Hello,

We sell garden and pool equipment under our own label and want to add a tracked robot that cleans private swimming pools. It should run without a cable, since a floating lead is what our customers complain about most. We expect to sell 30,000 a year.

It has to scrub and vacuum the floor, the walls and the waterline of pools up to 150 m² and 2.5 m deep, and run for two hours on a charge. It should hold back grains down to 0.2 mm as well as leaves, with room for at least 3.5 litres of debris, or 1 kg wet. Owners must be able to empty it without tools and without turning it over. They also need an off position and three cleaning programmes that they can choose on the machine with wet hands.

Many owners are not strong, so please stay under 10.5 kg drained. The machine should drain while it is being lifted, and the place where it is held must take a pull of 150 N and leave 25 mm for the fingers. To fit our carton and shelves it may be at most 540 mm long, 440 mm wide and 260 mm high.

It will live in chlorinated or salt water and stand in the sun between runs. People may be in the pool, so no more than 30 V DC anywhere, and everything electrical must meet IP68 at the working depth.

A contract manufacturer of plastic appliances will build it. Their line assembles by hand with screwdrivers and has no equipment for welding plastics. We handle the returns ourselves, so our workshop must be able to change the battery, and the owner should be able to renew the scrubbing surface at home.

Please send us a proposal.

Kind regards,
Product management, pool and garden

**Design reasoning**

**Sinking, but only just**

The mass limit settles the layout first. A body big enough for pump, battery and 3.5 litres of debris encloses some 18 litres. If I seal it, it needs about 18 kg to sink, against 10.5 kg allowed. So the body floods, and only one box inside stays dry: 130 x 236 mm in plan and 110 mm high, holding battery, electronics and three motors.

I budget 9.3 kg. The parts should come out about 0.4 kg lighter and displace about 8.2 litres, so the machine weighs 0.7 kg under water, or 1.1 kg at full budget. Four stainless plates of 110 x 66 x 4 mm, 0.9 kg together, lie under the box; without them it would just float. Two foam blocks in the nose let it sink level.

On a wall the tracks must lift 7 to 11 N, and something must press them on. An upward jet helps, so the pump blows out through the top.

**One motor for a track and its brush**

Steering needs a motor per track. A separate brush motor would add another shaft through the dry box's wall, and every such shaft can leak. I drive each brush half from its track's gear train instead.

A 10-tooth pinion turns a 40-tooth idler on the front axle. The idler turns a 10-tooth brush gear, which turns a 60-tooth ring inside the front wheel. At module 2 both idler and ring want 50 mm between centres, so one brush gear serves both. The brush runs at motor speed, 170 rpm, and the wheel at a sixth of it. That is 28 rpm on a 71.5 mm rolling radius, about 12.5 m/min. The brush turns the same way as the wheel and throws dirt back toward the inlet.

The pinion could drive the ring directly, with one mesh instead of three. But the load would then sit 19 mm outside the pinion's only bush. The brush gear is also held at the brush's far end, about 140 mm further in.

Each gearmotor gives 0.55 N m. I allow 0.2 for the brush; the remaining 0.35 x 6, less a quarter for friction, is 1.6 N m, or 22 N per track. Two tracks pull 44 N against 11 N of weight.

The track is TPU, 40 mm wide, with 79 inner lugs that run between ribs on the wheels. A tensioner would add a sliding axle in sandy water, so the centres are fixed and the belt is moulded 1.4 mm short at each end. By estimate the lugs jump at 95 N, and at 68 N once the belt has gone slack. Peak motor torque pulls 5 / 0.0715 = 70 N, so an old track may skip in a stall. That stays open: the motor drivers must cap the torque lower, or the lugs must grow.

Wheels are acetal on replaceable HDPE bushes. The axles are part of the glass-filled PP side frames: 100 N at mid-belt, 22.5 mm out, bends them to about 10 MPa.

**From the floor slot to the grille**

Water enters through a 24 x 170 mm slot, rises through a flap into a top-loaded basket, leaves through mesh, passes round the dry box and goes up through an axial pump. A pump behind the basket would need a second dry housing; above the box, its motor simply hangs from the cover.

The 76 mm propeller has a 30 mm lead. At 2,800 rpm it would screw through 21 m³/h without slip, and I count on 14. That gives 0.95 m/s in the slot. The basket holds 4 litres, with polyester cloth of 180 micron openings in 24 windows. Their 530 cm² keep the flow near 0.07 m/s, so leaves are not pressed hard onto the cloth.

Finger and thumb free the basket's cover by pressing its two catches through windows in the walls. Left open, these would pass grains through gaps of 0.5 to 0.8 mm round the catches. So a soft skin, 0.8 mm thick and moulded onto the basket, shuts each window and gives under the finger. Behind it the barbs still hold by 1.1 mm. Slides shape them from the side, which saves an opening in the cover above each.

The jet alone pushes with only about 4 N (3.9 kg/s at 1 m/s through the slats). The rest must come from suction between the skirts beside the inlet. Their 1 mm tabs end 5 mm above the floor and fold inward for leaves.

Rubber flaps close the drains while the pump sucks. Hung from its handle at the tail, the machine empties through six openings over the brush; standing, through seven in the floor.

**Keeping the box dry**

Two hours at an average of 55 W take 110 Wh. Twelve 18650 cells of 3.5 Ah, six in series, hold 22.2 V x 7.0 Ah = 155 Wh, and still 124 Wh with a fifth of it gone; ten would fall to 104. Cells of 2.6 Ah cost less and charge in three quarters of the time, but they would hold 115 Wh new and only 92 Wh worn. Six in series charge at 25.2 V. Seven would reach 29.4 V, with only 0.6 V in hand below 30.

Without welding, the box closes with ten screws on a 3 mm silicone cord squeezed to 2.3 mm. That also lets the workshop in: the cover lifts off while the housing stays in the tub. Each shaft has two lip seals in a carrier with an O-ring. Housing, cover and carriers are flame-retardant glass-filled PBT, which hardly swells in water. A relief valve guards against a gassing cell.

The programme switch must not pierce the dry box. A slider on the grille carries a magnet over a potted board with Hall switches, with four places 8 mm apart. Two stainless pins in the cover detect water, so that the drives stop in air.

The box stands on the ABS tub by four feet, and the two materials shrink differently. Over the 160 mm between the front feet I allow ±0.55 mm. So the left foot has a 9.3 mm round socket, the right one a slot 1 mm longer, and the rear feet stand free. The pinions float on their shafts' flats to take up what remains.

**Moulds, assembly and service**

At 30,000 a year nearly every piece is injection moulded, with 0.7° of draft as the rule. Shell, lid, grille, handle and side covers, which stand in the sun, are ASA. Screws are stainless and mostly driven from below or inside, so on top only the three in the handle's liner show.

The tub gets its flaps, side frames and ballast, then the tested dry box with its pump. The top is built up separately, held 190 mm up while its two leads are plugged in, then lowered and screwed from below. Clips under the shell keep the leads out of the impeller, and no cable crosses a moving joint. Brushes, gears, wheels with their tracks, and side covers follow.

A side cover and its frame shrink differently. Between the cover's two pegs, 110 mm apart, that may bring ±0.4 mm, and two round sockets would forgive only ±0.2, so that some covers would bind. So the rear socket is round and the front one a slot 0.8 mm longer, which forgives ±0.6. At the hub screws the difference may reach ±0.9 in front and ±0.4 behind; a slot in the cover and a 4.6 mm hole in the rear axle leave ±1 and ±0.5.

The brush's soft mat is open along a seam and hooks into a slot in its core, so the owner changes it with the brush in place.

**Against the brief**

- Size: met. 488 mm from brush tips to rear treads, 396 over the side covers, 230 to the grille's slats, against 540, 440 and 260.
- Mass: met at the 9.3 kg budget, against 10.5.
- Voltage: met, 25.2 V at most against 30.
- Debris: volume and emptying met. The basket holds 4 litres against 3.5 or 1 kg wet, the lid opens by 100° and the basket lifts out.
- Grains of 0.2 mm: not shown. The cloth holds back 0.18 mm and skins shut the catches' windows, but the cover can rise 0.1 mm off the basket's rim as drawn, and tolerance and warp add to that. The rim needs a soft seal, which isn't in the model yet.
- Programmes, battery change, mat change, no welding: met. The slider has an off place, three more and a ridge for wet thumbs; screws give access to the battery, the mat unhooks, and no joint is welded.
- Fingers: missed. Above the shell's ledge at least 25 mm are free across the middle 160 mm of the handle, with 29 mm at its centre, but between the ledge and the liner's lower edge 24 at best. The ledge must be cut back or the handle moved astern.
- Handle at 150 N: about 16 MPa in the ASA and some 5 mm of bow by estimate; to be tested.
- Two hours: to be tested. At 55 W a new pack lasts 2.8 h, and 0.8 x 22.2 V x 7.0 Ah / 55 W = 2.3 h with a fifth of its capacity gone. If all three motors draw their rated 3.3 A throughout, it lasts 2.1 h new but 1.7 h worn, so the average draw in a pool must still be measured; above 62 W a worn pack falls short.
- 150 m²: the brushes sweep 0.28 m x 12.5 m/min x 120 min = 420 m². A pool of 10 x 15 m has 150 m² of floor and, at 2.5 m deep, 125 m² of wall, so that makes about one and a half passes. How evenly they fall is to be tested.
- IP68 at 2.5 m, and draining during the lift: to be tested.
- Salt, chlorine and sun: open. The latch spring must change from 304 to 316 steel; acetal in chlorine, and the PC visor, acetal latch and acetal slider knob in the sun, need ageing tests.
- Walls and waterline: to be tested first. The pull suffices under water, but the grip depends on suction that I can't yet vouch for. Even at a friction coefficient of 1 it must add 3 to 7 N to the jet's 4, and has still to be calculated.

One more weak spot remains. The dry box has no heat sink and relies on its wetted walls. How warm cells and drivers get, in a warm pool and in the sun, must be worked out before release.

design.py (build123d, millimetres) builds the pieces and their assembly, and ends with product, the parts list, where each made piece names the folder of its shop programs. Its other words: bodies: what moves as one, the first standing still; joins: how the copies of a body hold; joints: a tree, each at 0 in the pose drawn; after: joints that move first; holds_by: the pair that keeps a setting, or hand, or load; stops: copies that meet at the end of a range; couples: gears, screws, belts and cables; followers: pushed along until they touch; rolls: how it runs on the floor; springs: their two ends; cables: drawn only; order: each copy with the way it comes from, and how far; show: about six seconds of the product at work; comes_out: pulls right out; along: threaded on before the wire is fixed; limbs: a latch, tab or flap that bends as part of its piece; yearly: how many are made in a year; spec: the ratings, loads, sizes and flows of such a product; drives: what moves each axis; tools: tool points with their payload. Part 1 of 3:

FILE: design.py
"""Cordless tracked pool cleaner. x runs from nose to tail, z is up; the origin lies on the floor under the front axle."""

from functools import cache
from math import acos, asin, atan2, cos, degrees, hypot, pi, radians, sin, sqrt, tan

from build123d import *


DRAFT = 0.7
LEAD_IN = 0.5
SIDES = (-1, 1)  # left, right
PILOT = {2.2: 1.7, 2.9: 2.3, 3.5: 2.8, 4.2: 3.3}  # cored holes for ISO 7049 tapping screws
CLEAR = {2.2: 2.5, 2.9: 3.3, 3.5: 3.9, 4.2: 4.6}

# Outlines in plan, as rows of (z, front x, rear x, half width, fullness of the nose, fullness of the tail)
WAIST = 150
SKIN = [(150, -64, 347, 155, 6.4, 6.6), (166, -59, 346, 151.5, 5.8, 6.4), (181, -50, 343, 146, 5.1, 6), (196, -35, 341, 139.5, 4.6, 5.5), (207, -21, 340, 133.5, 4.3, 4.9)]
LID_PLAN = (-14, 333, 127, 4.3, 4.9)
NECK = [(176, 6, 3.6), (207.5, 5.5, 3), (211, 2, 2)]  # z, and how far the shell stands outside the lid: all round, and at the tail
VISOR = [(182, -45, 340, 145.4, 4.7, 5.5), (208, -20.5, 340, 133.7, 4.3, 4.9)]
HANDLE = [(178, -50, 388, 144, 5, 5.7), (200, -35, 381, 136, 5, 5.3), (222, -20, 369, 125, 5, 4.9)]
GRIP = (-20, 369, 126, 5, 4.9)  # the handle's inner wall, behind the liner
LINER = [(z, -20, GRIP[1] - by, GRIP[2] - by, 5, 4.9) for z, by in ((182, 2.1), (192, 3.6), (202, 4), (212, 3.5), (222, 1.8))]  # 29 clear of the shell, for the fingers
TUB = [(16, -26, 324, 142, 3.6, 3.9), (22, -31, 328, 146.2, 3.6, 3.9), (152, -59, 337, 148, 3.4, 3.6)]
TUB_FLAT = (18, 272)  # the sides run straight between these
# The top across the robot: x, and the height at the middle, at the ridge and at the edge
CROWN = [(-20, 211.8, 211.9, 211.4), (25, 216.5, 216.5, 211.6), (80, 219.5, 220, 211.8), (134, 220.5, 222, 212), (230, 220.3, 221.5, 212), (300, 218, 217, 211.6), (340, 214.5, 212.5, 211.4)]
RIDGE_Y, CROWN_HALF = 87, 130

# Shell
SHELL_WALL, COVER_WALL = 2.8, 2.5
SKIRT_Z, DECK_Z, RIM_Z = 150, 208.5, 211
SILL_Z, SILL_END, STRIPE_Z, STRIPE_END, VISOR_TOP = 184, 68, 194, 115, 206.5
LEDGE_X, LEDGE_Z = 271, 180
CREASE, CREASE_LEAN = ((185, 146.7), (276, 142.5)), 17  # x and y of the crease along each flank; degrees by which the facet over it leans in
SEAM_X, SEAM_GAP = 132, 1.2
SENSOR_Y, SENSOR_Z, SENSOR_D, SENSOR_SEAT = 59, 195, 16, -14
PORT_X, PORT_Z, PORT_FACE, PORT_WALL = 103, 164, 155, 3.5
POSTS = [(x, s * y) for x, y in ((9, 131), (168, 122), (264, 121)) for s in SIDES]  # the driver passes behind the brush
POST_Z, SKIRT_LIP = 163, 1.8
HANDLE_SCREWS = [(x, s * y) for x, y in ((282, 135), (304, 130)) for s in SIDES]
HANDLE_RISE, HANDLE_TOP, GRIP_WALL, GRIP_RIBS = 9, 217.5, 2.2, (-100, -32, 32, 100)
LINER_YS, LINER_Z, LINER_START, LINER_WALL, LINER_SEAT, LINER_LIFT = (-65, 0, 65), 197, 314, 1.8, 1.7, 2.2
LINER_GATE = (GRIP[1] + 0.2, 12, 203)
FLOAT_X, FLOAT_Y, FLOAT_SIZE, FLOAT_PEG = -31, 42, (22, 76, 40), 25  # in the nose, so that it sinks level
FLOAT_TOP = SILL_Z - SHELL_WALL
CLIP_X, CLIP_Y, CLIP_Z, CLIP_LENGTH, CLIP_T = -12, 105, 174, 8, 1.6  # the leads' clips under the sill
CLIP_LEADS, CLIP_PINCH, CLIP_BARB = (4, 5), 0.15, 0.2  # diameters of the charge and the signal lead
VENTS, VENT_D = [(8, 0), (318, -70), (318, 70)], 6  # let the air out from under the deck

# Grille and slider
PUMP_X = 97
GRILLE_PLAN = (24, 146, 83, 3.4, 6)
GRILLE_DOME = [(213, 13, 160, 99, 3.4, 6), (226.5, 57, 139, 71, 5, 6)]
OUTLET, OUTLET_R = (72, 134), 13
SLATS, SLAT_PITCH, SLAT_W, SLAT_TOP = 11, 12, 7.4, 229.5
GRILLE_SCREWS = [(x, s * y) for x, y in ((45, 50), (112, 76)) for s in SIDES]
SLIDER_X, SLIDER_FLOOR, SLIDER_STEP, SLIDER_PLACES = 42, 217.5, 8, 4
SLIDER_TRAVEL = SLIDER_STEP * (SLIDER_PLACES - 1)
SLIDER_Y = SLIDER_TRAVEL / 2  # the off place
SLIDER_FIELD, FIELD_X, FIELD_DEPTH = (24, 54), 39.5, 0.7
RAIL_X, DETENT_Y, MAGNET_Y, CARRIER_TOP = 31, -14, -9, 215
DETENT_D, DETENT_DEPTH, LEAF_T = 4.4, 1.4, 2.2  # about 5 N move the knob
MAGNET_BOSS, GUIDE_PLAY, GUIDE_T, GUIDE_H = 9.4, 0.1, 2, 2.8
NOTCH_X = RAIL_X + DETENT_D / 2 - DETENT_DEPTH
LEAF_X = RAIL_X + 0.4 + LEAF_T / 2

# Lid
HINGE_X, HINGE_Y, HINGE_Z, HINGE_W, HINGE_R, HINGE_H, LID_SWING = 104, 102, 210, 12, 37, 9, 100
FOOT_X, FOOT_W, FOOT_T, HINGE_SEAT, HINGE_SCREW_X, HINGE_SCREW_Y = (136.5, 162), 21, 3, 209, 157, 6.5
HINGE_SCREWS = [(HINGE_SCREW_X, s * HINGE_Y + t * HINGE_SCREW_Y) for s in SIDES for t in SIDES]
STOP_X, STOP_Z, STOP_SPAN, PANEL_SEAT = 127, 211, 28, 205  # the open lid's stop spans two screws
PANEL_SCREWS = [(x, s * y) for x, y in ((12, 62), (70, 100), (STOP_X, HINGE_Y - STOP_SPAN / 2), (STOP_X, HINGE_Y + STOP_SPAN / 2)) for s in SIDES]
LATCH_FRONT, LATCH_HALF, LATCH_Z = 309, (32, 44), 214.5
LATCH_PIVOT, LATCH_SWING, TRAY_Z, SPRING_X, SPRING_Y = (320, 206.8), 10, 201.8, 313, 16
SPRING_D, SPRING_WIRE, SPRING_FITTED = 5.6, 0.6, LATCH_Z - 1 - TRAY_Z
CATCH_X, CATCH_Z = 322, 195

# Basket and floor
BASKET_X, BASKET_SIZE, BASKET_R, BASKET_WALL = 234, (128, 212), 22, 2.2
BASKET_FLOOR, BASKET_SEAT, BASKET_DRAFT = 23, 203, 1
MESH_Z, MESH_H, MESH_T, MESH_R, MESH_WIDTHS = 104, 144, 0.5, 3, (164, 80)
TUB_WALL, FLOOR_Z = 3.5, 16
INLET_X, INLET, THROAT_Z, CHIMNEY_Z = 204, (24, 170), 40, 62
PLUG_D, PLUG_YS = 4, (-72, -24, 24, 72)
SKIRT_XS, DRAIN_X, FLAP_X = (180, 228), 262, 193
SKIRT_TABS, SKIRT_GAP = 16, 5  # suction folds the thin tabs inward, so that leaves and grit pass
THROAT, THROAT_CORNER, SEAL_SQUEEZE = (INLET[0] + 5.6, INLET[1] + 5.6), 6.8, 0.5
NOSE_X, NOSE_Y, NOSE_Z, NOSE_FLAP, NOSE_WALL = -12, 52, 101, (30, 74), 2.6  # the drains that lie lowest when it hangs from its handle
NOSE_PLAN = (-43.2, 330, 143.7, 3.5, 3.7)  # the tub's inside over the brush

# Tracks; from here on a side piece's own z is its distance from the robot's middle plane
FRONT_R, REAR_R, WHEELBASE = 76, 50, 353
TREAD_H, BELT_T, LUG_H, TREADS, LUGS = 3, 3, 4, 70, 79
TRACK_IN, TRACK_OUT, LUG_OUT = 155, 195, 181
# The belt is polyether TPU of 87 Shore A, and takes 25 N to stretch by one per cent. Its lugs need 13 mm of slack to leave
# the ribs: a pull of 95 N as fitted, and 68 N with no tension left, against 36 N rated.
TRACK_STRETCH = 1.4  # the wheels stretch it by this at each end, to about 13 N
FRONT_RIM, REAR_RIM = FRONT_R - TREAD_H - BELT_T, REAR_R - TREAD_H - BELT_T
FRONT_RIBS, REAR_RIBS = 33, 21  # ribs and lugs have a pitch of 13.6 on the belt's middle line, about which it bends
AXLES = hypot(WHEELBASE, FRONT_R - REAR_R)
SLOPE = degrees(asin((FRONT_R - REAR_R) / AXLES))
FRAME_IN, FRAME_OUT = 149.5, 152.5
FRAME_SCREWS = [(25, 118), (40, 42), (110, 105), (110, 42), (278, 80), (278, 38)]
WEB_IN, WEB_OUT, BUSH_END, STUB_END, DISC_OUT = 181.5, 184.5, 184.8, 186.1, 188.3
STUB_D, STUB_FLATS, WHEEL_BUSH_D, PLAY = 15, 12, 20, 0.3
COVER_RIDGE, COVER_EDGE, COVER_FALL, SIDE_WALL = 198, 189.5, 2, 2.4
DISH_R, DISH_FLOOR, CAP_R, CAP_SEAT = 61, 191.5, 21, 190.7
COVER_PEGS, PEG_SLOT, HUB_SLOT = (130, 240), 0.8, 1.6  # cover and frame shrink differently: only the rear peg's socket is round

# Gears
MODULE, SHIFT, BACKLASH, FACE = 2, 0.4, 0.2, 12
PINION_TEETH, IDLER_TEETH, RING_TEETH = 10, 40, 60
GEAR_CENTRES = MODULE * (PINION_TEETH + IDLER_TEETH) / 2
RING_IN = TRACK_IN + FACE + 1
PINION_FACE, BRUSH_FACE = 10, 11  # their ends clear the wheel's ring and web as it floats and rocks on its bush
JOURNAL_D, BUSH_D, BUSH_L, BUSH_FLANGE, HEX, HEX_IN = 14, 18, 7, 2, 12, 133

# Brushes
BRUSH_R, MAT_R, CORE_R, FINS, FLAPS = 45, 27.5, 25, 14, 7
BRUSH_X = -sqrt(GEAR_CENTRES**2 - (FRONT_R - BRUSH_R) ** 2)
CORE_IN, CORE_OUT, FIN_IN, FIN_OUT = 7.5, 142, 3, 141.8
HOOD_R, MAT_STRETCH = BRUSH_R + 5, 0.02
FIN_R = BRUSH_R + 0.8  # the fins bend on the floor, and scrub it
SUPPORT_SCREWS, SUPPORT_T, TAB_X, TAB_W = (26, 40), 4.2, -16, 8

# Sealed unit
BOX_X, BOX_SIZE, BOX_R, BOX_WALL, BOX_FLOOR, BOX_TOP = 83.5, (130, 236), 8, 3.5, 32, 142
FLANGE_T, GROOVE_W, GROOVE_H, CORD = 4.5, 4, 2.3, 3
BOX_SCREWS = [(x, s * y) for x, y in ((10, 41), (21, 125), (91, 126.5), (152, 122), (157, 41)) for s in SIDES]
FEET = [(x, s * 80) for x in (45, 125) for s in SIDES]
BALLAST_X, BALLAST, BALLAST_R, BALLAST_HOLE_D, BALLAST_PLIES = 85, (110, 66, 4), 5, 14, 2  # the robot displaces 8.2 litres, and weighs 0.7 kg under water
FOOT_Z, FOOT_D = FLOOR_Z + TUB_WALL, 9  # the feet pass through the ballast, and stand on the tub
FOOT_SOCKET_D, FOOT_SOCKET_H = FOOT_D + 0.3, 4
FOOT_SLOT, REAR_FOOT_HOLE_D = 1, 5.5  # tub and housing shrink differently: all feet but the left front one have room to lie off
BALLAST_TOP, BALLAST_PAD = FOOT_Z + BALLAST_PLIES * BALLAST[2], (40, 30, 6)  # the housing squeezes the pad by a quarter
MOTOR_FACE, PUMP_FACE, MOTOR_PCD = 116, 143.5, 28
SPIGOT_D, SPIGOT_L, CARRIER_T, CARRIER_PCR, SEAL_D, SEAL_W = 41, 9, 3.5, 29.5, 16, 5
DRIVE_SHAFT, DRIVE_FLAT, DRIVE_END, PINION_IN, PINION_FLOAT = 8, 7, 139, 131.5, 0.3
PUMP_SHAFT, PUMP_FLAT, PUMP_END = 6, 5.4, 181
IMPELLER_D, IMPELLER_Z, BLADES, BLADE_LEAD, BLADE_ARC, BLADE_T = 76, 168, 3, 30, 70, 2.4  # 14 m3/h at 2800 rpm and 0.12 N m
DUCT_Z, DUCT_TOP, DUCT_PCR, DUCT_WALL = 166, 197, 54, 2.2
DIFFUSER, DIFFUSER_TOP = (85, 134), 220
BATTERY_X, BATTERY, PAD_T = 105, (67, 112, 39), 1.5
PAD_SIZE, PAD_R = (60, 100, 2), 3  # squeezed toward PAD_T; the clamp's spring takes the rest
BATTERY_Z = BOX_FLOOR + BOX_WALL + PAD_T
CLAMP_Z, CLAMP_SEAT = BATTERY_Z + BATTERY[2] + PAD_T, 45
CLAMP_SCREWS = [(x, s * 90) for x in (78, 132) for s in SIDES]
CLAMP_RIB, CLAMP_RIB_SPAN, CROSS_RIB_H, CROSS_RIB_SPAN = (1.8, 186, 13), 66, 8, 50  # the ribs frame the pump motor
BOARD_Z, BOARD_X, BOARD_HALF, BOARD_NOTCH, BOARD_T = 98, (48, 141), 88, (72, 25), 1.6
BOARD_SCREWS = [(x, s * 70) for x in (74, 136) for s in SIDES]
SOCKETS, SOCKET_DS, VALVE = [(45, -80), (45, 80)], (8, 12), (88, -88)
ELECTRODES, CUP_D, CUP_Z, CUP_H = [(130, s * 100) for s in SIDES], 7, 149, 5
LIGHT_X, LIGHT_Z, LIGHT_BAR_Z, LIGHT_BOARD, LIGHT_BOARD_X, LIGHT_SCREW = -15.5, 195, 200, (60, 15), -8, (40, 190)
HALL_BOARD, HALL_Y, HALL_Z, HALL_LEAD, SMALL_BOARD_T = (13, 44), -9, 202.5, -18, 1

TAPER = tan(radians(DRAFT))


def polar(r, angle):
    return r * cos(radians(angle)), r * sin(radians(angle))


class Peg(BasePartObject):
    """A drafted round that is d across at start and narrows toward end, along z."""

    def __init__(self, d, start, end, draft=DRAFT, mode=Mode.ADD):
        height, base = abs(end - start), Plane((0, 0, start), (1, 0, 0), (0, 0, end - start))
        tip = d / 2 - height * tan(radians(draft))
        super().__init__(Solid.make_cone(d / 2, tip, height, base) if draft else Solid.make_cylinder(d / 2, height, base), mode=mode)


class Rib(BasePartObject):
    """A drafted block, length along x and width along y at start, that narrows toward end."""

    def __init__(self, length, width, start, end, draft=DRAFT, mode=Mode.ADD):
        height = abs(end - start)
        less, way = height * tan(radians(draft)), (end - start) / height
        base = Plane((-length / 2, way * width / 2, start), (1, 0, 0), (0, -way, 0))
        super().__init__(Solid.make_wedge(length, height, width, less, less, length - less, width - less, base), mode=mode)


class Pad(BasePartObject):
    """A drafted block with round corners."""

    def __init__(self, length, width, radius, start, end, draft=DRAFT, mode=Mode.ADD):
        with BuildPart() as pad:
            with BuildSketch(Plane((0, 0, start), (1, 0, 0), (0, 0, end - start))):
                RectangleRounded(length, width, radius)
            extrude(amount=abs(end - start), taper=draft)
        super().__init__(pad.part, mode=mode)


class Bore(BasePartObject):
    """A cored hole that is d across at its mouth, with a lead-in there."""

    def __init__(self, d, mouth, end, draft=0, mode=Mode.SUBTRACT):
        depth, lead = abs(end - mouth), min(LEAD_IN, d / 7)
        with BuildPart() as hole:
            with BuildSketch(Plane.XZ):
                Polygon((0, 0), (d / 2 + lead, 0), (d / 2, lead), (d / 2 - depth * tan(radians(draft)), depth), (0, depth), align=None)
            revolve(axis=Axis.Z)
        super().__init__(hole.part.moved(Plane((0, 0, mouth), (1, 0, 0), (0, 0, end - mouth)).location), mode=mode)


class Pilot(Bore):
    """The cored hole of a tapping screw of that size."""

    def __init__(self, screw, mouth, end, mode=Mode.SUBTRACT):
        super().__init__(PILOT[screw] + 0.1, mouth, end, 0.6, mode)


class Slot(BasePartObject):
    """A cored slot along y that is d wide at start, longer than that by stretch, and narrows toward end."""

    def __init__(self, d, stretch, start, end, draft=DRAFT, mode=Mode.SUBTRACT):
        with BuildPart() as slot:
            with BuildSketch(Plane((0, 0, start), (1, 0, 0), (0, 0, end - start))):
                SlotCenterToCenter(stretch, d, rotation=90)
            extrude(amount=abs(end - start), taper=draft)
        super().__init__(slot.part, mode=mode)


def turned(*profile):
    """A solid of revolution about z from corners (r, z)."""
    with BuildPart() as body:
        with BuildSketch(Plane.XZ):
            Polygon(*profile, align=None)
        revolve(axis=Axis.Z)
    return body.part


def across(*profile, half=200):
    """A side profile of corners (x, z) or (x, z, radius), drawn across the robot."""
    with BuildPart() as body:
        with BuildSketch(Plane.XZ) as side:
            Polygon(*[p[:2] for p in profile], align=None)
            for x, z, radius in (p for p in profile if len(p) > 2):
                fillet(side.vertices().sort_by_distance((x, z))[0], radius)
        extrude(amount=half, both=True)
    return body.part


def layer(z0, z1):
    return Solid.make_box(1000, 1000, z1 - z0, Plane((-400, -500, z0)))


def plan(z, front, rear, half, nose, tail, straight=(WAIST, WAIST)):
    """An outline of two half superellipses, with straight sides between them if they stand apart."""
    edges, steps = [], 20
    for root, tip, power in ((straight[0], front, nose), (straight[1], rear, tail)):
        ways = [polar(1, 180 * k / steps - 90) for k in range(steps + 1)]
        reach = [(abs(c) ** power + abs(s) ** power) ** (-1 / power) for c, s in ways]
        points = [Vector(root + (tip - root) * c * r, half * s * r, z) for (c, s), r in zip(ways, reach)]
        pace = Vector((tip - root) * pi / steps, 0, 0)
        edges.append(Edge.make_spline(points, [pace, -pace], parameters=list(range(steps + 1)), scale=False))
    if straight[0] != straight[1]:
        edges += [Edge.make_line((straight[0], s * half, z), (straight[1], s * half, z)) for s in SIDES]
    return Wire(edges)


def swell(rows, inset=0.0, ruled=False, straight=(WAIST, WAIST)):
    """The body through rows of outlines, each drawn in by inset."""
    return Solid.make_loft([plan(z, front + inset, rear - inset, half - inset, nose, tail, straight) for z, front, rear, half, nose, tail in rows], ruled)


def grown(outline, z, by):
    front, rear, half, nose, tail = outline
    return z, front - by, rear + by, half + by, nose, tail


def upright(outline, z0, z1, grow=0.0, draft=1.0, straight=(WAIST, WAIST)):
    """A drafted prism on an outline, grown by grow at z0."""
    return swell([grown(outline, z0, grow), grown(outline, z1, grow - abs(z1 - z0) * tan(radians(draft)))], ruled=True, straight=straight)


def on_side(side, x, z, turn=0.0, out=0.0):
    """The place of a piece whose own z points outward on that side."""
    c, s = polar(1, turn)
    return Plane((x, side * out, z), (c, 0, s), (0, side, 0)).location


def facing(x, y, z, way):
    """A place whose own z points along way."""
    return Plane((x, y, z), (0, 1, 0) if way[0] else (1, 0, 0), way).location


UP, DOWN, AHEAD, ASTERN = (0, 0, 1), (0, 0, -1), (-1, 0, 0), (1, 0, 0)


# Shell, covers and handle


def neck(inset=0.0):
    front, rear, half, nose, tail = LID_PLAN
    return swell([(z, front - by, rear + astern, half + by, nose, tail) for z, by, astern in (NECK if inset <= 0 else NECK[:2])], inset, ruled=True)


def facets(inset=0.0):
    """What is sunk into each flank over its crease."""
    floor, height = LEDGE_Z - inset, 24
    lean = height * tan(radians(CREASE_LEAN))
    ends = [Wire.make_polygon([(x, y - inset, floor), (x, y - inset - lean, floor + height), (x, 170, floor + height), (x, 170, floor)]) for x, y in CREASE]
    facet = Solid.make_loft(ends, True)
    return [facet, facet.mirror(Plane.XZ)]


def steps(inset=0.0, bottom=SKIRT_Z, top=RIM_Z):
    """The side view of the shell's flared part: low under the visor, high amidships, low under the handle."""
    sill, stripe, ledge, front, rear = SILL_Z - inset, STRIPE_Z - inset, LEDGE_Z - inset, STRIPE_END + inset, LEDGE_X - inset
    return across((-90, bottom), (400, bottom), (400, ledge), (rear, ledge), (rear - 0.6, top), (front + 0.4, top), (front, stripe),
                  (SILL_END + 8 + inset, stripe, 3), (SILL_END + 3 + inset, sill, 6), (-90, sill))


@cache
def shell_room(wall):
    """What lies inside the shell, a wall's thickness from its outside."""
    with BuildPart() as room:
        add(swell(SKIN, wall * 1.08))
        add(steps(wall), mode=Mode.INTERSECT)
        add(facets(wall), mode=Mode.SUBTRACT)
        add(neck(wall))
        add(layer(0, DECK_Z - wall), mode=Mode.INTERSECT)
    return room.part


def shell_pockets(wall=0.0):
    """The hollows that are sunk into the deck, grown by wall."""
    top = DECK_Z + 1 if wall < SHELL_WALL / 2 else DECK_Z - 1
    with BuildPart() as pockets:
        with Locations((BASKET_X, 0)):
            Pad(BASKET_SIZE[0] + 11 + 2 * wall, BASKET_SIZE[1] + 11 + 2 * wall, BASKET_R + 5.5 + wall, BASKET_SEAT - wall, top, draft=-1)
        with Locations((LATCH_FRONT + 10.5, 0)):
            Pad(26.4 + 2 * wall, 2 * (LATCH_HALF[1] + 4 + wall), 3 + wall, CATCH_Z + COVER_WALL - wall, top if wall else RIM_Z + 1, draft=-1)
        with Locations(*PANEL_SCREWS):
            Peg(7.4 + 2 * wall, PANEL_SEAT - wall, top, draft=-2)
        with Locations(*[(0, s * HINGE_Y) for s in SIDES]):
            add(hinge_well(wall, top))
    return pockets.part


def hinge_well(wall, top):
    """The room in which a hinge arm swings; it is closed, so that the pump draws no water past the basket"""
    reach, rise = HINGE_R + HINGE_H / 2 + 1.2 + wall, radians(33)
    front, knee, rear, floor = HINGE_X - 16 - wall, HINGE_X + reach * tan(rise / 2), FOOT_X[1] + 1.2 + wall, HINGE_Z - reach
    with BuildPart() as well:
        with Locations(((front + rear) / 2, 0)):
            Rib(rear - front, HINGE_W + 1 + 2 * wall, floor, top, draft=-0.6)
        add(across((0, floor), (knee, floor, 30 + wall), (200, floor + (200 - knee) * tan(rise)), (200, 240), (0, 240)), mode=Mode.INTERSECT)
        with Locations((sum(FOOT_X) / 2, 0)):
            Rib(FOOT_X[1] - FOOT_X[0] + 3.4 + 2 * wall, FOOT_W + 1.5 + 2 * wall, HINGE_SEAT - FOOT_T - 3 - wall, top, draft=-1)
    return well.part


def skirt_line(inset, low, high, draft):
    """A drafted prism on the outline of the shell's lower edge, drawn in by inset at low."""
    return upright(SKIN[0][1:], low, high, -inset, draft)


def shell_holes():
    """What the side cores leave: openings for the sensors, the light bar and its screws, and for the charging port."""
    with BuildPart() as front:
        with Locations(*[facing(-24, s * SENSOR_Y, SENSOR_Z, ASTERN) for s in SIDES]):
            Peg(SENSOR_D + 4.4, 0, 11, draft=0)
        with Locations(*[facing(-24, s * LIGHT_SCREW[0], LIGHT_SCREW[1], ASTERN) for s in SIDES]):
            Peg(CLEAR[2.9], 0, 10, draft=0)
        with Locations(facing(-24, 0, LIGHT_BAR_Z, ASTERN)):
            Rib(LIGHT_BOARD[0] + 1, 4.2, 0, 10)
    with BuildPart() as port:
        with Locations(on_side(-1, PORT_X, PORT_Z)):
            Peg(16.2, PORT_FACE + 1, PORT_FACE - PORT_WALL - 1, draft=0)  # M16 panel socket
    return front.part, port.part


def port_recess():
    """The room for the port's nut, open toward the skirt's edge."""
    with BuildPart() as recess:
        with BuildSketch(Plane.XZ.offset(PORT_FACE - PORT_WALL)):
            with Locations((PORT_X, PORT_Z)):
                Circle(12)
                Polygon((-11.99, 0), (-12.5, -20), (12.5, -20), (11.99, 0), align=None)
        extrude(amount=-10)
    return recess.part


def make_shell():
    under = DECK_Z - SHELL_WALL
    with BuildPart() as shell:
        add(swell(SKIN))
        add(steps(), mode=Mode.INTERSECT)
        add(facets(), mode=Mode.SUBTRACT)
        add(neck())
        with Locations(on_side(-1, PORT_X, PORT_Z)):  # swelling round the charging port
            add(turned((0, 140), (24, 140), (18, 147), (15.2, 151.5), (13.5, PORT_FACE), (0, PORT_FACE)))
        add(layer(SKIRT_Z, RIM_Z + 1), mode=Mode.INTERSECT)
        add(shell_room(SHELL_WALL), mode=Mode.SUBTRACT)
        add(port_recess(), mode=Mode.SUBTRACT)
        add(skirt_line(SKIRT_LIP, SKIRT_Z, TUB[2][0], 2), mode=Mode.SUBTRACT)  # rebate that closes on the tub's flange
        add(shell_pockets(COVER_WALL))
        add(upright(LID_PLAN, DECK_Z, RIM_Z + 1, 0.5, draft=-3), mode=Mode.SUBTRACT)  # seat of lid and top panel
        add(shell_pockets(), mode=Mode.SUBTRACT)
        add(shell_bosses())
        with Locations((BASKET_X, 0)):
            Pad(BASKET_SIZE[0] + 1.5, BASKET_SIZE[1] + 1.5, BASKET_R + 0.75, BASKET_SEAT + 1, BASKET_SEAT - 4, draft=0, mode=Mode.SUBTRACT)
        with Locations((PUMP_X, 0)):
            Pad(DIFFUSER[0] + 5, DIFFUSER[1] + 5, OUTLET_R + 4, DECK_Z + 1, under - 1, draft=0, mode=Mode.SUBTRACT)
        with Locations((CATCH_X + 4, 0)):  # the latch hooks under this slot's front edge
            Rib(8, 19, CATCH_Z + 4, CATCH_Z - 1, draft=0, mode=Mode.SUBTRACT)
        with Locations(*[(HINGE_X, s * HINGE_Y) for s in SIDES]):  # drains of the hinge wells
            Peg(2.5, HINGE_Z - HINGE_R, POST_Z, draft=0, mode=Mode.SUBTRACT)
        with Locations(*[(HINGE_X, s * HINGE_Y + t * (HINGE_W / 2 + 3.7), 0) for s in SIDES for t in SIDES]):  # saddles of the hinge pins
            Rib(9, 5.4, DECK_Z - 1, HINGE_Z + 1)
        add(hinge_pin_beds(), mode=Mode.SUBTRACT)
        with Locations((RAIL_X - 1.2, DETENT_Y)):  # detent rail of the slider
            Rib(2.4, SLIDER_TRAVEL + 8, DECK_Z, DECK_Z + 3, draft=0)
        with Locations((NOTCH_X, DETENT_Y)), GridLocations(0, SLIDER_STEP, 1, SLIDER_PLACES):
            Peg(DETENT_D, DECK_Z, DECK_Z + 4, draft=0, mode=Mode.SUBTRACT)
        with Locations((SLIDER_X + MAGNET_BOSS / 2 + GUIDE_PLAY, MAGNET_Y, DECK_Z)):  # guide rail: the magnet's boss runs on it, and holds the detent in its notch
            add(across((0, 0), (GUIDE_T, 0), (GUIDE_T, GUIDE_H), (LEAD_IN, GUIDE_H), (0, GUIDE_H - LEAD_IN), half=SLIDER_TRAVEL / 2 + 4))
        with Locations(*POSTS):
            Pilot(4.2, POST_Z, POST_Z + 15)
        with Locations(*POSTS[2:]):  # the long posts are cored from above
            Peg(5.6, DECK_Z, POST_Z + 15, mode=Mode.SUBTRACT)
        with Locations(*VENTS):
            Peg(VENT_D, DECK_Z + 1, under - 1, draft=0, mode=Mode.SUBTRACT)
        with Locations(*PANEL_SCREWS, *GRILLE_SCREWS):
            Peg(CLEAR[2.9], DECK_Z + 1, PANEL_SEAT - 4, draft=0, mode=Mode.SUBTRACT)
        with Locations(*HANDLE_SCREWS):
            Peg(CLEAR[3.5], LEDGE_Z + 1, LEDGE_Z - 4, draft=0, mode=Mode.SUBTRACT)
        add(shell_holes(), mode=Mode.SUBTRACT)
    return shell.part


def hinge_pin_beds():
    with BuildPart() as beds:
        with BuildSketch(Plane.XZ):
            with Locations((HINGE_X, HINGE_Z)):
                Circle(2.1)
                Polygon((-2.1, 0), (2.1, 0), (2.4, 3), (-2.4, 3), align=None)
        extrude(amount=10.6, both=True)
    return [beds.part.moved(Pos(0, s * HINGE_Y)) for s in SIDES]


def lead_clip(d):
    """Two barbed fingers that pinch a lead of diameter d; it runs along x through the origin"""
    jaw, root, barb = d / 2 - CLIP_PINCH, FLOAT_TOP + 1 - CLIP_Z, -0.4 * d
    tip = barb - 1.5
    with BuildPart() as clip:
        with BuildSketch(Plane.YZ):
            Polygon((jaw, root), (jaw, barb + 0.6), (jaw - CLIP_BARB, barb), (jaw + LEAD_IN, tip), (jaw + CLIP_T - 0.2, tip), (jaw + CLIP_T, root), align=None)
            mirror(about=Plane.YZ)
        extrude(amount=CLIP_LENGTH / 2, both=True)
        Rib(CLIP_LENGTH, 2 * d, root, tip, mode=Mode.INTERSECT)
    return clip.part


def shell_bosses():
    """What hangs inside the shell"""
    with BuildPart() as bosses:
        with Locations(*POSTS):
            Peg(9.4, DECK_Z - 1, POST_Z)
        add(shell_room(SHELL_WALL / 2), mode=Mode.INTERSECT)
        with Locations(*[(FLOAT_X, s * FLOAT_Y + t * FLOAT_PEG) for s in SIDES for t in SIDES]):
            Peg(4.8, FLOAT_TOP + 1, FLOAT_TOP - 27)
        for side, d in zip(SIDES, CLIP_LEADS):
            with Locations((CLIP_X, side * CLIP_Y, CLIP_Z)):
                add(lead_clip(d))
        with Locations(*[(LIGHT_X - 1.2, s * LIGHT_SCREW[0]) for s in SIDES]):  # seats of the light guide
            Rib(2.4, 8, DECK_Z - 1, LIGHT_SCREW[1] - 4, draft=0)
        with Locations((SLIDER_X, HALL_Y)):  # potting well of the slider board
            Rib(HALL_BOARD[0] + 5, HALL_BOARD[1] + 5, DECK_Z - 1, HALL_Z - 4)
            Rib(HALL_BOARD[0] + 0.6, HALL_BOARD[1] + 0.6, HALL_Z + 1, HALL_Z - 5, draft=-1, mode=Mode.SUBTRACT)
            Rib(HALL_BOARD[0] - 1.2, HALL_BOARD[1] - 1.2, HALL_Z, DECK_Z - SHELL_WALL, mode=Mode.SUBTRACT)
    return bosses.part


def visor_body(inset=0.0):
    """The visor's outside, drawn in square to its slope."""
    return swell([(z, front + inset * 1.35, rear, half - inset * 1.1, nose, tail) for z, front, rear, half, nose, tail in VISOR], ruled=True)


def visor_fittings():
    """Sensor tubes and screw bosses behind the visor"""
    with BuildPart() as fittings:
        with Locations(*[facing(-45, s * LIGHT_SCREW[0], LIGHT_SCREW[1], ASTERN) for s in SIDES]):
            Peg(7, 0, 28)
        add(neck(-0.03), mode=Mode.SUBTRACT)
        with Locations(*[facing(SENSOR_SEAT, s * SENSOR_Y, SENSOR_Z, AHEAD) for s in SIDES]):
            Peg(SENSOR_D + 3.6, 0, 32, draft=-DRAFT)
        add(visor_body(1.2), mode=Mode.INTERSECT)
    return fittings.part


def sensor_panel():
    """The slightly sunk field that holds the two sensors."""
    with BuildPart() as panel:
        with BuildSketch(Plane.YZ.offset(-60)) as field:
            Polygon((-73, SILL_Z + 1.5), (73, SILL_Z + 1.5), (80, RIM_Z), (-80, RIM_Z), align=None)
            fillet(field.vertices().group_by(Axis.Y)[0], 7)
        extrude(amount=50)
        add(visor_body(0.5), mode=Mode.SUBTRACT)
    return panel.part


def visor_field():
    sill, stripe = SILL_Z + 0.1, STRIPE_Z + 0.1
    return across((-90, sill), (SILL_END + 2.7, sill, 6), (SILL_END + 7.7, stripe, 3), (STRIPE_END - 0.3, stripe), (STRIPE_END - 0.8, VISOR_TOP), (-90, VISOR_TOP))


def make_visor():
    with BuildPart() as visor:
        add(visor_body())
        add(visor_field(), mode=Mode.INTERSECT)
        add([visor_body(COVER_WALL), neck(-0.2)], mode=Mode.SUBTRACT)
        add(visor_fittings())
        add(sensor_panel(), mode=Mode.SUBTRACT)
        with Locations(*[facing(SENSOR_SEAT, s * SENSOR_Y, SENSOR_Z, AHEAD) for s in SIDES]):
            Bore(SENSOR_D, 0, 35)
        with Locations(*[facing(-19, s * LIGHT_SCREW[0], LIGHT_SCREW[1], AHEAD) for s in SIDES]):
            Peg(PILOT[2.9], 0, 11, draft=0, mode=Mode.SUBTRACT)
    return visor.part


TRIM_Z, TRIM_TOP, TRIM_T = 197.5, 206, 1
TRIM_CENTRE, TRIM_START, TRIM_GAPS = (48, 72), 158, (148.5, 138, 127.5, 117, 107.5, 98.5)  # angles about the visor's corner


def make_right_trim():
    with BuildPart() as trim:
        add(visor_body(-0.1 - TRIM_T))
        add(across((-90, TRIM_Z), (30, TRIM_Z), (44, STRIPE_Z + 1.5), (STRIPE_END - 1, STRIPE_Z + 1.5), (STRIPE_END - 1.5, TRIM_TOP), (-90, TRIM_TOP)), mode=Mode.INTERSECT)
        add(visor_body(-0.1), mode=Mode.SUBTRACT)
        with BuildSketch(Plane.XY.offset(SILL_Z)):
            with Locations(TRIM_CENTRE):
                Polygon((0, 0), (150, 0), (150, 100), (-100, 100), polar(120, TRIM_START), align=None)
        extrude(amount=30, mode=Mode.INTERSECT)
        with Locations(*[Pos(TRIM_CENTRE) * Rot(0, 0, angle) * Pos(70, 0) for angle in TRIM_GAPS]):
            Rib(50, 3.8, SILL_Z, TRIM_TOP - 1.2, draft=1, mode=Mode.SUBTRACT)
    return trim.part


def make_left_trim():
    with BuildPart() as trim:
        add(mirror(make_right_trim(), Plane.XZ, mode=Mode.PRIVATE))
    return trim.part


@cache
def crown(drop=0.0):
    """All that lies under the top's surface: a shallow trough between two ridges, and a shoulder on each side."""
    wires = []
    for x, middle, ridge, edge in CROWN:
        at = lambda y, z: Vector(x, y, z - drop)
        trough = middle - 0.6 * max(ridge - middle, 0) - 0.3 * max(middle - ridge, 0)
        half = [(RIDGE_Y, ridge), (RIDGE_Y - 10, (ridge + 2 * trough) / 3), (RIDGE_Y - 25, trough), (30, middle - 0.1)]
        spots = [(-y, z) for y, z in half] + [(0, middle)] + half[::-1]
        edges = [Edge.make_spline([at(*p) for p in spots], parameters=[y for y, _ in spots])]
        for s in SIDES:
            shoulder = [at(s * RIDGE_Y, ridge), at(s * (RIDGE_Y + CROWN_HALF) / 2, 0.6 * ridge + 0.4 * edge), at(s * CROWN_HALF, edge)]
            edges += [Edge.make_spline(shoulder, parameters=[0, 1, 2]), Edge.make_line(shoulder[-1], (x, s * CROWN_HALF, 190))]
        wires.append(Wire([*edges, Edge.make_line((x, -CROWN_HALF, 190), (x, CROWN_HALF, 190))]))
    return Solid.make_loft(wires)


@cache
def roof(wall=0.0):
    """Lid and top panel as one solid, or the room inside them."""
    with BuildPart() as body:
        add(upright(LID_PLAN, DECK_Z - (3 if wall else 0), 230, -wall))
        add(crown(wall), mode=Mode.INTERSECT)
    return body.part


def grille_prism(grow=0.0, z0=DECK_Z, z1=232, draft=1.0):
    return upright(GRILLE_PLAN, z0, z1, grow, draft, straight=(PUMP_X, PUMP_X))


def under_roof(features, skin=COVER_WALL / 2):
    with BuildPart() as cut:
        add(features)
        add(crown(skin), mode=Mode.INTERSECT)
    return cut.part


def make_top_panel():
    with BuildPart() as fittings:
        with Locations(*PANEL_SCREWS):
            Peg(7, PANEL_SEAT, 225, draft=-DRAFT)
        with Locations(*[(HINGE_X, s * HINGE_Y + t * (HINGE_W / 2 + 2.7), 0) for s in SIDES for t in SIDES]):  # keepers of the hinge pins
            Rib(7, 1.8, HINGE_Z + 2.1, 225, draft=-DRAFT)
        with Locations(*[(STOP_X, s * HINGE_Y) for s in SIDES]):  # stops of the open lid
            Rib(2.4, STOP_SPAN, STOP_Z, 225, draft=-DRAFT)
    with BuildPart() as pilots:
        with Locations(*PANEL_SCREWS):
            Pilot(2.9, PANEL_SEAT, 225, mode=Mode.ADD)
    with BuildPart() as panel:
        add(roof())
        add(roof(COVER_WALL), mode=Mode.SUBTRACT)
        add(across((-90, 190), (SEAM_X + 0.5, 190), (SEAM_X - 0.2, 230), (-90, 230)), mode=Mode.INTERSECT)
        add(grille_prism(0.4, DECK_Z - 1), mode=Mode.SUBTRACT)
        add(under_roof(fittings.part))
        add(under_roof(pilots.part, 2), mode=Mode.SUBTRACT)
    return panel.part


def latch_tray(wall=0.0):
    """The hollow in the lid under the latch, grown by wall."""
    front, rear, (narrow, wide) = LATCH_FRONT - wall, LID_PLAN[1] - 3 + wall * 0.9, [h + wall * 1.1 for h in LATCH_HALF]
    with BuildPart() as tray:
        with BuildSketch(Plane.XY.offset(TRAY_Z - wall)) as floor:
            Polygon((front, -narrow), (front + 8, -wide + 4), (rear, -wide), (rear, wide), (front + 8, wide - 4), (front, narrow), align=None)
            fillet(floor.vertices(), 2 + wall)
        extrude(amount=22, taper=-DRAFT)
    return tray.part


def latch_pin_holes(d, start, end):
    with BuildPart() as holes:
        with Locations(*[on_side(s, *LATCH_PIVOT) for s in SIDES]):
            Peg(d, start, end, draft=0)
    return holes.part


def make_lid():
    with BuildPart() as fittings:
        with Locations(*HINGE_SCREWS):
            Peg(6.6, HINGE_SEAT, 225, draft=-DRAFT)
        with Locations(*[(FOOT_X[0] + 75, s * HINGE_Y) for s in SIDES]), GridLocations(0, HINGE_SCREW_Y, 1, 3):  # ribs that carry the hinge's moment
            Rib(153, 1.6, HINGE_SEAT, 225, draft=-DRAFT)
        with Locations(*[(LATCH_PIVOT[0], s * 43.5) for s in SIDES]):  # seats of the latch pins
            Rib(6, 5, LATCH_PIVOT[1] - 3.2, 225, draft=-DRAFT)
        with Locations((BASKET_X, 0)), GridLocations(BASKET_SIZE[0] - 30, 0, 2, 1):  # ribs that hold the basket down
            Rib(1.4, 130, BASKET_SEAT + 4.8, 225, draft=-DRAFT)
        add(latch_tray(2.2))
    with BuildPart() as lid:
        add(roof())
        add(roof(COVER_WALL), mode=Mode.SUBTRACT)
        add(across((SEAM_X + SEAM_GAP, 190), (400, 190), (400, 230), (SEAM_X + SEAM_GAP + 0.5, 230)), mode=Mode.INTERSECT)
        add(grille_prism(SEAM_GAP + 0.2, DECK_Z - 1, draft=-1), mode=Mode.SUBTRACT)
        add(under_roof(fittings.part))
        add(latch_tray(), mode=Mode.SUBTRACT)
        with Locations((LID_PLAN[1], 0)):  # the tab lies on the tray's rear wall
            Rib(12, 2 * LATCH_HALF[1], LATCH_Z - 1, 225, draft=-1, mode=Mode.SUBTRACT)
        with Locations((SPRING_X, SPRING_Y)):
            Peg(3.6, TRAY_Z, TRAY_Z + 2.5, draft=5)
        with Locations((CATCH_X + 2.5, 0)):
            Rib(8, 19, TRAY_Z + 1, TRAY_Z - 3, draft=0, mode=Mode.SUBTRACT)
        add(latch_pin_holes(2.9, 38, 47), mode=Mode.SUBTRACT)
        with Locations(*HINGE_SCREWS):
            Pilot(2.9, HINGE_SEAT, HINGE_SEAT + 7.2)
    return lid.part


def make_latch():
    front, rear, (narrow, wide), under = LATCH_FRONT + 1.8, LID_PLAN[1] + 1.5, LATCH_HALF, LATCH_Z - 1
    with BuildPart() as latch:
        with BuildSketch(Plane.XY.offset(under)) as tab:
            Polygon((front, -narrow + 0.5), (front + 7.6, -wide + 5), (rear, -wide + 0.6), (rear, wide - 0.6), (front + 7.6, wide - 5), (front, narrow - 0.5), align=None)
            fillet(tab.vertices(), 2.5)
        extrude(amount=3.2, taper=3)
        chamfer(latch.edges().group_by(Axis.Z)[-1], 0.8)
        with Locations(*[(LATCH_PIVOT[0] + 0.6, s * 37.5) for s in SIDES]):
            Rib(7.4, 3, under, LATCH_PIVOT[1] - 3.4)
        add(latch_pin_holes(3.2, 35, 40), mode=Mode.SUBTRACT)
        with Locations((SPRING_X + 0.5, SPRING_Y)):
            Peg(3.2, under, under - 2.5, draft=5)
        barb = CATCH_Z - 0.2
        add(across((CATCH_X + 0.2, under), (CATCH_X + 0.4, barb), (CATCH_X - 1.1, barb), (CATCH_X - 1.1, barb - 0.7), (CATCH_X + 1.6, barb - 4.5),
                   (CATCH_X + 2.9, barb - 4.5), (CATCH_X + 3.3, under), half=8))
        with Locations(*[(CATCH_X + 1.7, s * 8) for s in SIDES]):  # draft on the hook's ends
            Rib(8, 0.8, barb - 5, under, draft=0.9, mode=Mode.SUBTRACT)
    return latch.part


def make_latch_spring():
    with BuildPart() as spring:
        Peg(SPRING_D, 0, SPRING_FITTED, draft=0)
        Peg(SPRING_D - 2 * SPRING_WIRE, 0, SPRING_FITTED, draft=0, mode=Mode.SUBTRACT)
    return spring.part


def make_hinge_arm():
    """A swan neck of I section about the hinge's axis, z; the foot lies under the lid."""
    seat, inner, outer, stop = HINGE_SEAT - HINGE_Z, HINGE_R - HINGE_H / 2, HINGE_R + HINGE_H / 2, STOP_Z - HINGE_Z
    heel, toe = (x - HINGE_X for x in FOOT_X)
    web, flange, spoke = 3, 2.4, Rot(0, 0, -LID_SWING)
    with BuildPart() as arm:
        with BuildSketch():
            Circle(outer)
            Circle(inner, mode=Mode.SUBTRACT)
            Polygon(polar(60, -LID_SWING), (60, -60), (60, seat - 1), (0, seat - 1), align=None, mode=Mode.INTERSECT)
            with Locations(spoke):
                Polygon((0, -4), (6, stop - HINGE_H), (outer - 3, stop - HINGE_H), (outer - 0.6, -5.5), (outer - 0.3, stop + 3), (inner + 0.3, stop + 3), (inner - 3, stop), (0, stop), align=None)
        extrude(amount=HINGE_W / 2, taper=DRAFT)
        with BuildSketch(Plane.XY.offset(HINGE_W / 2)):
            SlotArc(Edge.make_three_point_arc(*[polar(HINGE_R, angle) for angle in (-5 - LID_SWING, -55, -10)]), HINGE_H - 2 * flange)
            with Locations(spoke * Pos(19, stop - HINGE_H / 2)):
                SlotOverall(26.5, HINGE_H - 2 * flange)
        extrude(amount=(web - HINGE_W) / 2, taper=2, mode=Mode.SUBTRACT)
        with BuildSketch():
            Polygon(polar(outer - 2, -32), (toe - 1, seat - FOOT_T - 1), (toe - 1, seat - 1), (outer - 2, seat - 1), align=None)
        extrude(amount=web / 2)
        with Locations(((heel + toe) / 2 - 0.2, seat - FOOT_T / 2)):
            Rib(toe - heel + 0.4, FOOT_T, 0, FOOT_W / 2)
        Peg(8.4, 0, HINGE_W / 2 + 0.7)
        mirror(about=Plane.XY)
        Cylinder(2.1, FOOT_W, mode=Mode.SUBTRACT)
        with Locations(*[facing(HINGE_SCREW_X - HINGE_X, seat, t * HINGE_SCREW_Y, (0, -1, 0)) for t in SIDES]):
            Peg(CLEAR[2.9], -1, FOOT_T + 1, draft=0, mode=Mode.SUBTRACT)
    return arm.part


def grille_body(wall=0.0):
    with BuildPart() as body:
        dome = [(z - wall, *rest) for z, *rest in GRILLE_DOME]
        add(swell([(DECK_Z - 6, *dome[0][1:]), *dome], ruled=True, straight=(PUMP_X, PUMP_X)))
        add(grille_prism(-wall, DECK_Z - (3 if wall else 0)), mode=Mode.INTERSECT)
    return body.part


def slider_pocket(wall=0.0):
    with BuildPart() as pocket:
        with Locations((SLIDER_X, 0)):
            Pad(14.6 + 2 * wall, SLIDER_TRAVEL + 23 + 2 * wall, 6 + wall, SLIDER_FLOOR - wall, 232, draft=-3)
    return pocket.part


def slider_field():
    """The sunk field round the slider, with the ticks of its four places."""
    with BuildPart() as field:
        with Locations((FIELD_X, 0)):
            Pad(*SLIDER_FIELD, 7, CARRIER_TOP, SLAT_TOP, draft=-3)
        add(grille_body(FIELD_DEPTH), mode=Mode.SUBTRACT)
        with Locations((SLIDER_X - 11, 0)), GridLocations(0, SLIDER_STEP, 1, SLIDER_PLACES):
            Rib(2.6, 1, SLIDER_FLOOR - 0.3, SLIDER_FLOOR + 2, draft=-5)
    return field.part


def slat(y):
    """One bar of the outlet, rounded on top; the outer ones follow the opening's corners."""
    corner = max(abs(y) - OUTLET[1] / 2 + OUTLET_R, 0)
    length = OUTLET[0] + 4 - 2 * (OUTLET_R - sqrt(OUTLET_R**2 - corner**2))
    with BuildPart() as bar:
        with Locations((PUMP_X + 1, y)):
            Pad(length, SLAT_W, SLAT_W / 2 - 0.1, GRILLE_DOME[1][0] - 1.2, SLAT_TOP, draft=8)
        fillet(bar.edges().group_by(Axis.Z)[-1], 2)
    return bar.part

def make_grille():
    with BuildPart() as fittings:
        with Locations(*GRILLE_SCREWS):
            Peg(6.4, DECK_Z + DUCT_WALL, 230, draft=-DRAFT)
        add(slider_pocket(2.2))
        add(grille_body(COVER_WALL / 2), mode=Mode.INTERSECT)
    with BuildPart() as grille:
        add(grille_body())
        add(grille_body(COVER_WALL), mode=Mode.SUBTRACT)
        add(fittings.part)
        add(slider_field(), mode=Mode.SUBTRACT)
        add(slider_pocket(), mode=Mode.SUBTRACT)
        with Locations((PUMP_X + 1, 0)):
            Pad(*OUTLET, OUTLET_R, 230, 220, draft=0, mode=Mode.SUBTRACT)
        add([slat((k - (SLATS - 1) / 2) * SLAT_PITCH) for k in range(SLATS)])
        with Locations((SLIDER_X, 0)):  # the slot's ends stop the slider
            Rib(5.4, SLIDER_TRAVEL + 8, SLIDER_FLOOR + 1, SLIDER_FLOOR - 3, draft=0, mode=Mode.SUBTRACT)
        with Locations(*GRILLE_SCREWS):
            Pilot(2.9, DECK_Z + DUCT_WALL, DECK_Z + DUCT_WALL + 9)
    return grille.part


def make_slider_knob():
    base = SLIDER_FLOOR + 0.2
    with BuildPart() as knob:
        Pad(13.6, 22, 5.6, base, base + 4.6, draft=4)
        fillet(knob.edges().group_by(Axis.Z)[-1], 1.5)
        Pad(11, 3.6, 1.7, base + 4, base + 7.6, draft=6)  # thumb ridge
        Pad(9, 17.6, 3.6, base, base + 2.6, mode=Mode.SUBTRACT)
        Rib(5, 8, base + 3, CARRIER_TOP - 1.5, draft=0)
        Pilot(2.2, CARRIER_TOP - 1.5, CARRIER_TOP + 7.2)
    return knob.part


def make_slider_carrier():
    floor, leaf = DECK_Z + 0.2, LEAF_X - SLIDER_X
    with BuildPart() as carrier:
        with Locations((0, -3)):
            Pad(12, 23, 2, CARRIER_TOP, CARRIER_TOP - 3.2)
        with Locations((0, MAGNET_Y)):
            Peg(MAGNET_BOSS, CARRIER_TOP - 3, floor)
            Bore(5.9, floor, floor + 3.2)
        with Locations((leaf / 2 - 2.7, 7)):  # root of the detent's leaf
            Rib(-leaf - 3, 4, CARRIER_TOP, floor)
        with Locations((leaf, (DETENT_Y + 6) / 2)):
            Rib(LEAF_T, 6 - DETENT_Y, CARRIER_TOP, floor)
        with Locations((NOTCH_X - SLIDER_X, DETENT_Y)):
            Peg(DETENT_D, CARRIER_TOP, floor)
        Rib(5.1, 8.1, CARRIER_TOP, CARRIER_TOP - 1.5, draft=0, mode=Mode.SUBTRACT)
        Peg(CLEAR[2.2], CARRIER_TOP, floor, draft=0, mode=Mode.SUBTRACT)
    return carrier.part


def handle_field(start=LEDGE_X + 0.3, lift=0.0):
    """The handle's side view: it rises toward the tail."""
    end, first = 395, RIM_Z - 0.5
    rise = (HANDLE_TOP - first) * (start - LEDGE_X) / (end - LEDGE_X)
    return across((start, LEDGE_Z + lift), (325, LEDGE_Z + lift), (end, LEDGE_Z + HANDLE_RISE + lift), (end, HANDLE_TOP + lift), (start + 0.5, first + rise + lift))


def grip_x(y):
    """Where the handle's inner wall stands at the height of the liner's screws."""
    _, rear, half, _, tail = GRIP
    return WAIST + (rear - WAIST) * (1 - (abs(y) / half) ** tail) ** (1 / tail)


def grip_prism(wall=0.0):
    """What lies ahead of the handle's inner wall, grown by wall."""
    return swell([grown(GRIP, z, wall + TAPER * (z - LINER_Z)) for z in (LEDGE_Z - 3, HANDLE_TOP + 6)], ruled=True)


def handle_opening(wall=0.0):
    """What the handle leaves free for the shell's neck, the liner and the fingers, grown by wall."""
    front, rear, half, nose, tail = LID_PLAN
    start, lean = LINER_START - 0.8 - wall, 0.35
    with BuildPart() as opening:
        add(grip_prism(wall))
        add(across((start + lean, 170), (400, 170), (400, 230), (start - lean, 230)), mode=Mode.INTERSECT)
        add(swell([(z, front, rear + 4.3 + wall + by, half + 6.6 + wall + by, nose, tail) for z, by in ((LEDGE_Z - 4, -lean), (HANDLE_TOP + 8, lean))], ruled=True))
    return opening.part


def handle_ties():
    """Posts, bosses and ribs that tie the handle's two walls together"""
    with BuildPart() as ties:
        with Locations(*HANDLE_SCREWS):
            Peg(6.8, LEDGE_Z, HANDLE_TOP, draft=-DRAFT)
            Rib(2, 26, LEDGE_Z, HANDLE_TOP, draft=-0.6)
        with Locations(*[(GRIP[1], y) for y in LINER_YS]):
            Rib(36, 5.2, LINER_Z - 3, HANDLE_TOP, draft=-0.6)
        with Locations(*[(GRIP[1], y) for y in GRIP_RIBS]):
            Rib(40, 1.6, LEDGE_Z + HANDLE_RISE, HANDLE_TOP, draft=-0.6)
    return ties.part


def make_handle():
    """A channel that is open below: the outer wall meets an upright inner one along the top."""
    with BuildPart() as channel:
        add(swell(HANDLE, SHELL_WALL))
        add(across((LEDGE_X + 3, 170), (400, 170), (400, 230), (LEDGE_X + 3.8, 230)), mode=Mode.INTERSECT)
        add([handle_opening(GRIP_WALL), handle_ties()], mode=Mode.SUBTRACT)
    with BuildPart() as pilots:  # they core the posts up to the skin
        with Locations(*HANDLE_SCREWS):
            Pilot(3.5, LEDGE_Z, RIM_Z - 5, mode=Mode.ADD)
        add(swell(HANDLE, GRIP_WALL), mode=Mode.INTERSECT)
    with BuildPart() as handle:
        add(swell(HANDLE))
        add(handle_field(), mode=Mode.INTERSECT)
        add([handle_opening(), channel.part, pilots.part, liner_pilots()], mode=Mode.SUBTRACT)
    return handle.part


def liner_pilots():
    with BuildPart() as pilots:
        with Locations(*[facing(grip_x(y), y, LINER_Z, ASTERN) for y in LINER_YS]):
            Pilot(2.9, -0.3, 8.5, mode=Mode.ADD)
        with Locations(facing(*LINER_GATE, ASTERN)):  # room for what is left of the liner's sprue
            Peg(4.4, -0.5, 0.5, draft=3)
    return pilots.part


def liner_body(wall=0.0):
    return swell(LINER, -wall)


def liner_wells(wall=0.0):
    """The wells of the liner's screws, grown by wall."""
    with BuildPart() as wells:
        with Locations(*[facing(grip_x(y) - LINER_SEAT + 1.5 * wall, y, LINER_Z, AHEAD) for y in LINER_YS]):
            Peg(6.2 + 2 * wall, 0, 10, draft=-1)
    return wells.part


def make_handle_liner():
    """Its upper edge stands over the handle's."""
    with BuildPart() as cups:
        add(liner_wells(LINER_WALL))
        add(grip_prism(), mode=Mode.INTERSECT)
        with Locations(facing(*LINER_GATE, AHEAD)):  # pad for the sprue
            Peg(3.2, 0, 8, draft=-1)
        add(liner_body(LINER_WALL / 2), mode=Mode.SUBTRACT)
    with BuildPart() as liner:
        add(liner_body(LINER_WALL))
        add(handle_field(LINER_START, LINER_LIFT), mode=Mode.INTERSECT)
        add(liner_body(), mode=Mode.SUBTRACT)
        add(cups.part)
        add(liner_wells(), mode=Mode.SUBTRACT)
        with Locations(*[facing(grip_x(y), y, LINER_Z, AHEAD) for y in LINER_YS]):
            Peg(CLEAR[2.9], -1, 3, draft=0, mode=Mode.SUBTRACT)
    return liner.part


TETHER = [(0, 0.3), (17, 0.3), (32, 19), (26, 27), (12, 15), (0, 15)]  # the strap's loop, out from the port's face


def make_port_cap():
    with BuildPart() as cap:
        with BuildSketch(Plane.XZ):
            Polygon(*TETHER, align=None)
            fillet(vertices().filter_by_position(Axis.X, 11, 40), 3.4)
            offset(amount=-1.6, mode=Mode.SUBTRACT)
        extrude(amount=4, both=True)
        Peg(26, 0, 2.2, draft=3)  # ring that stays behind the port's bead
        Peg(16.4, 0, 3.6, draft=0, mode=Mode.SUBTRACT)
        add(hexagon(21, 3.6, 13, draft=2))
        Peg(11, 13, 15.5, draft=10)
        Bore(15.2, 3.6, 10.5)  # squeezed by 14 per cent on the port's 16 mm spigot
        Peg(6.6, 10.5, 13.3, draft=3, mode=Mode.SUBTRACT)
    return cap.part


# Tub, tracks, gears and brushes


def hood(wall=0.0):
    """The tub's side view: hollow round the brush, rounded under the tail."""
    radius, floor = HOOD_R + wall, FLOOR_Z + wall
    with BuildPart() as body:
        with BuildSketch(Plane.XZ) as side:
            with BuildLine():
                top, back = (BRUSH_X, BRUSH_R + radius), (BRUSH_X + polar(radius, 3)[0], BRUSH_R + polar(radius, 3)[1])
                RadiusArc(top, back, radius)
                Polyline(back, (back[0] + 1.3, floor), (300 - wall * 0.3, floor), (345, floor + 36 + wall * 0.3), (345, 200), (-90, 200), (-90, top[1] + 2), top)
            make_face()
            fillet(side.vertices().sort_by_distance((300, floor))[0], 25 - wall)
            fillet(side.vertices().sort_by_distance((back[0], floor))[0], 7 - wall)
        extrude(amount=200, both=True)
    return body.part


@cache
def tub_body(wall=0.0):
    (z0, *low), (z1, *knee), top = TUB
    with BuildPart() as body:
        add(swell([(z0 - 1 + wall * 0.5, *low), (z1 + wall * 0.4, *knee), top], wall, ruled=True, straight=TUB_FLAT))
        add(hood(wall), mode=Mode.INTERSECT)
    return body.part


def tub_half(z):
    """Half the tub's width at that height."""
    (z0, _, _, low, _, _), (z1, _, _, high, _, _) = TUB[1:]
    return low + (high - low) * (z - z0) / (z1 - z0)


def tub_wells(wall=0.0):
    """The screw wells that rise from the tub's underside to the shell, grown by wall."""
    with BuildPart() as wells:
        with Locations(*POSTS):
            Peg(10.4 + 2 * wall, POST_Z - TUB_WALL * (1 - wall / 2.2), FLOOR_Z - 2, draft=-DRAFT)
    return wells.part


def well_vents():
    """Notches that let the air out of the screw wells"""
    with BuildPart() as vents:
        with Locations(*[(x + 6.6, y) for x, y in POSTS]):
            Rib(4.6, 2, POST_Z + 1, POST_Z - TUB_WALL - 1.5, draft=2)
    return vents.part


def tub_holes(side):
    """What a side core leaves: the frame's screw holes, and the seat of its spigot round the pinion."""
    with BuildPart() as holes:
        with Locations(*[on_side(side, x, z) for x, z in FRAME_SCREWS]):
            Peg(CLEAR[4.2], FRAME_IN + 1, 142, draft=0)
        with Locations(on_side(side, GEAR_CENTRES, FRONT_R)):
            Peg(BUSH_D + 6.4, FRAME_IN + 1, 142, draft=0)
    return holes.part


FLUTES, FLUTE_PITCH, FLUTE_START, FLUTE_END = 19, 7, 186, 112


def flutes():
    """Upright ribs on the tub's flanks, running on round the tail's corners."""
    ribs, (z0, *low), (z1, *high) = [], TUB[1], TUB[2]
    for k in range(FLUTES):
        x, ends = FLUTE_START + k * FLUTE_PITCH, []
        for z, width, height in ((z1 - 1, 2.2, 0.9), (FLUTE_END, 1.6, 0.5)):
            _, rear, half, _, tail = [a + (b - a) * (z - z0) / (z1 - z0) for a, b in zip(low, high)]
            edge = lambda u: half * (1 - (max(u - TUB_FLAT[1], 0) / (rear - TUB_FLAT[1])) ** tail) ** (1 / tail)
            at, along = Vector(x, edge(x), z), Vector(0.2, edge(x + 0.1) - edge(x - 0.1), 0).normalized()
            out = Vector(-along.Y, along.X, 0)
            ends.append(Wire.make_polygon([at + along * (s * width * w) + out * h for s, w, h in ((-1, 1.3, -0.8), (1, 1.3, -0.8), (1, 0.5, height), (-1, 0.5, height))]))
        ribs.append(Solid.make_loft(ends, True))
    return ribs + [rib.mirror(Plane.XZ) for rib in ribs]


def tub_flange():
    """Closes the tub to the shell, so that the pump draws its water through the inlet"""
    with BuildPart() as flange:
        add(skirt_line(SKIRT_LIP + 0.4, TUB[2][0], SKIRT_Z, 3))
    return flange.part


def nose_pockets(wall=0.0):
    """The hollows over the brush in which the nose flaps hang, grown by wall"""
    with BuildPart() as pockets:
        with Locations(*[(NOSE_X - 20, s * NOSE_Y) for s in SIDES]):
            Pad(50 + 2 * wall, NOSE_FLAP[1] + 3 + 2 * wall, 3 + wall, NOSE_Z + wall, BRUSH_R, draft=-1)
        add(upright(NOSE_PLAN, BRUSH_R - 1, NOSE_Z + 4, 0.7 + wall / 2, straight=TUB_FLAT), mode=Mode.INTERSECT)
    return pockets.part
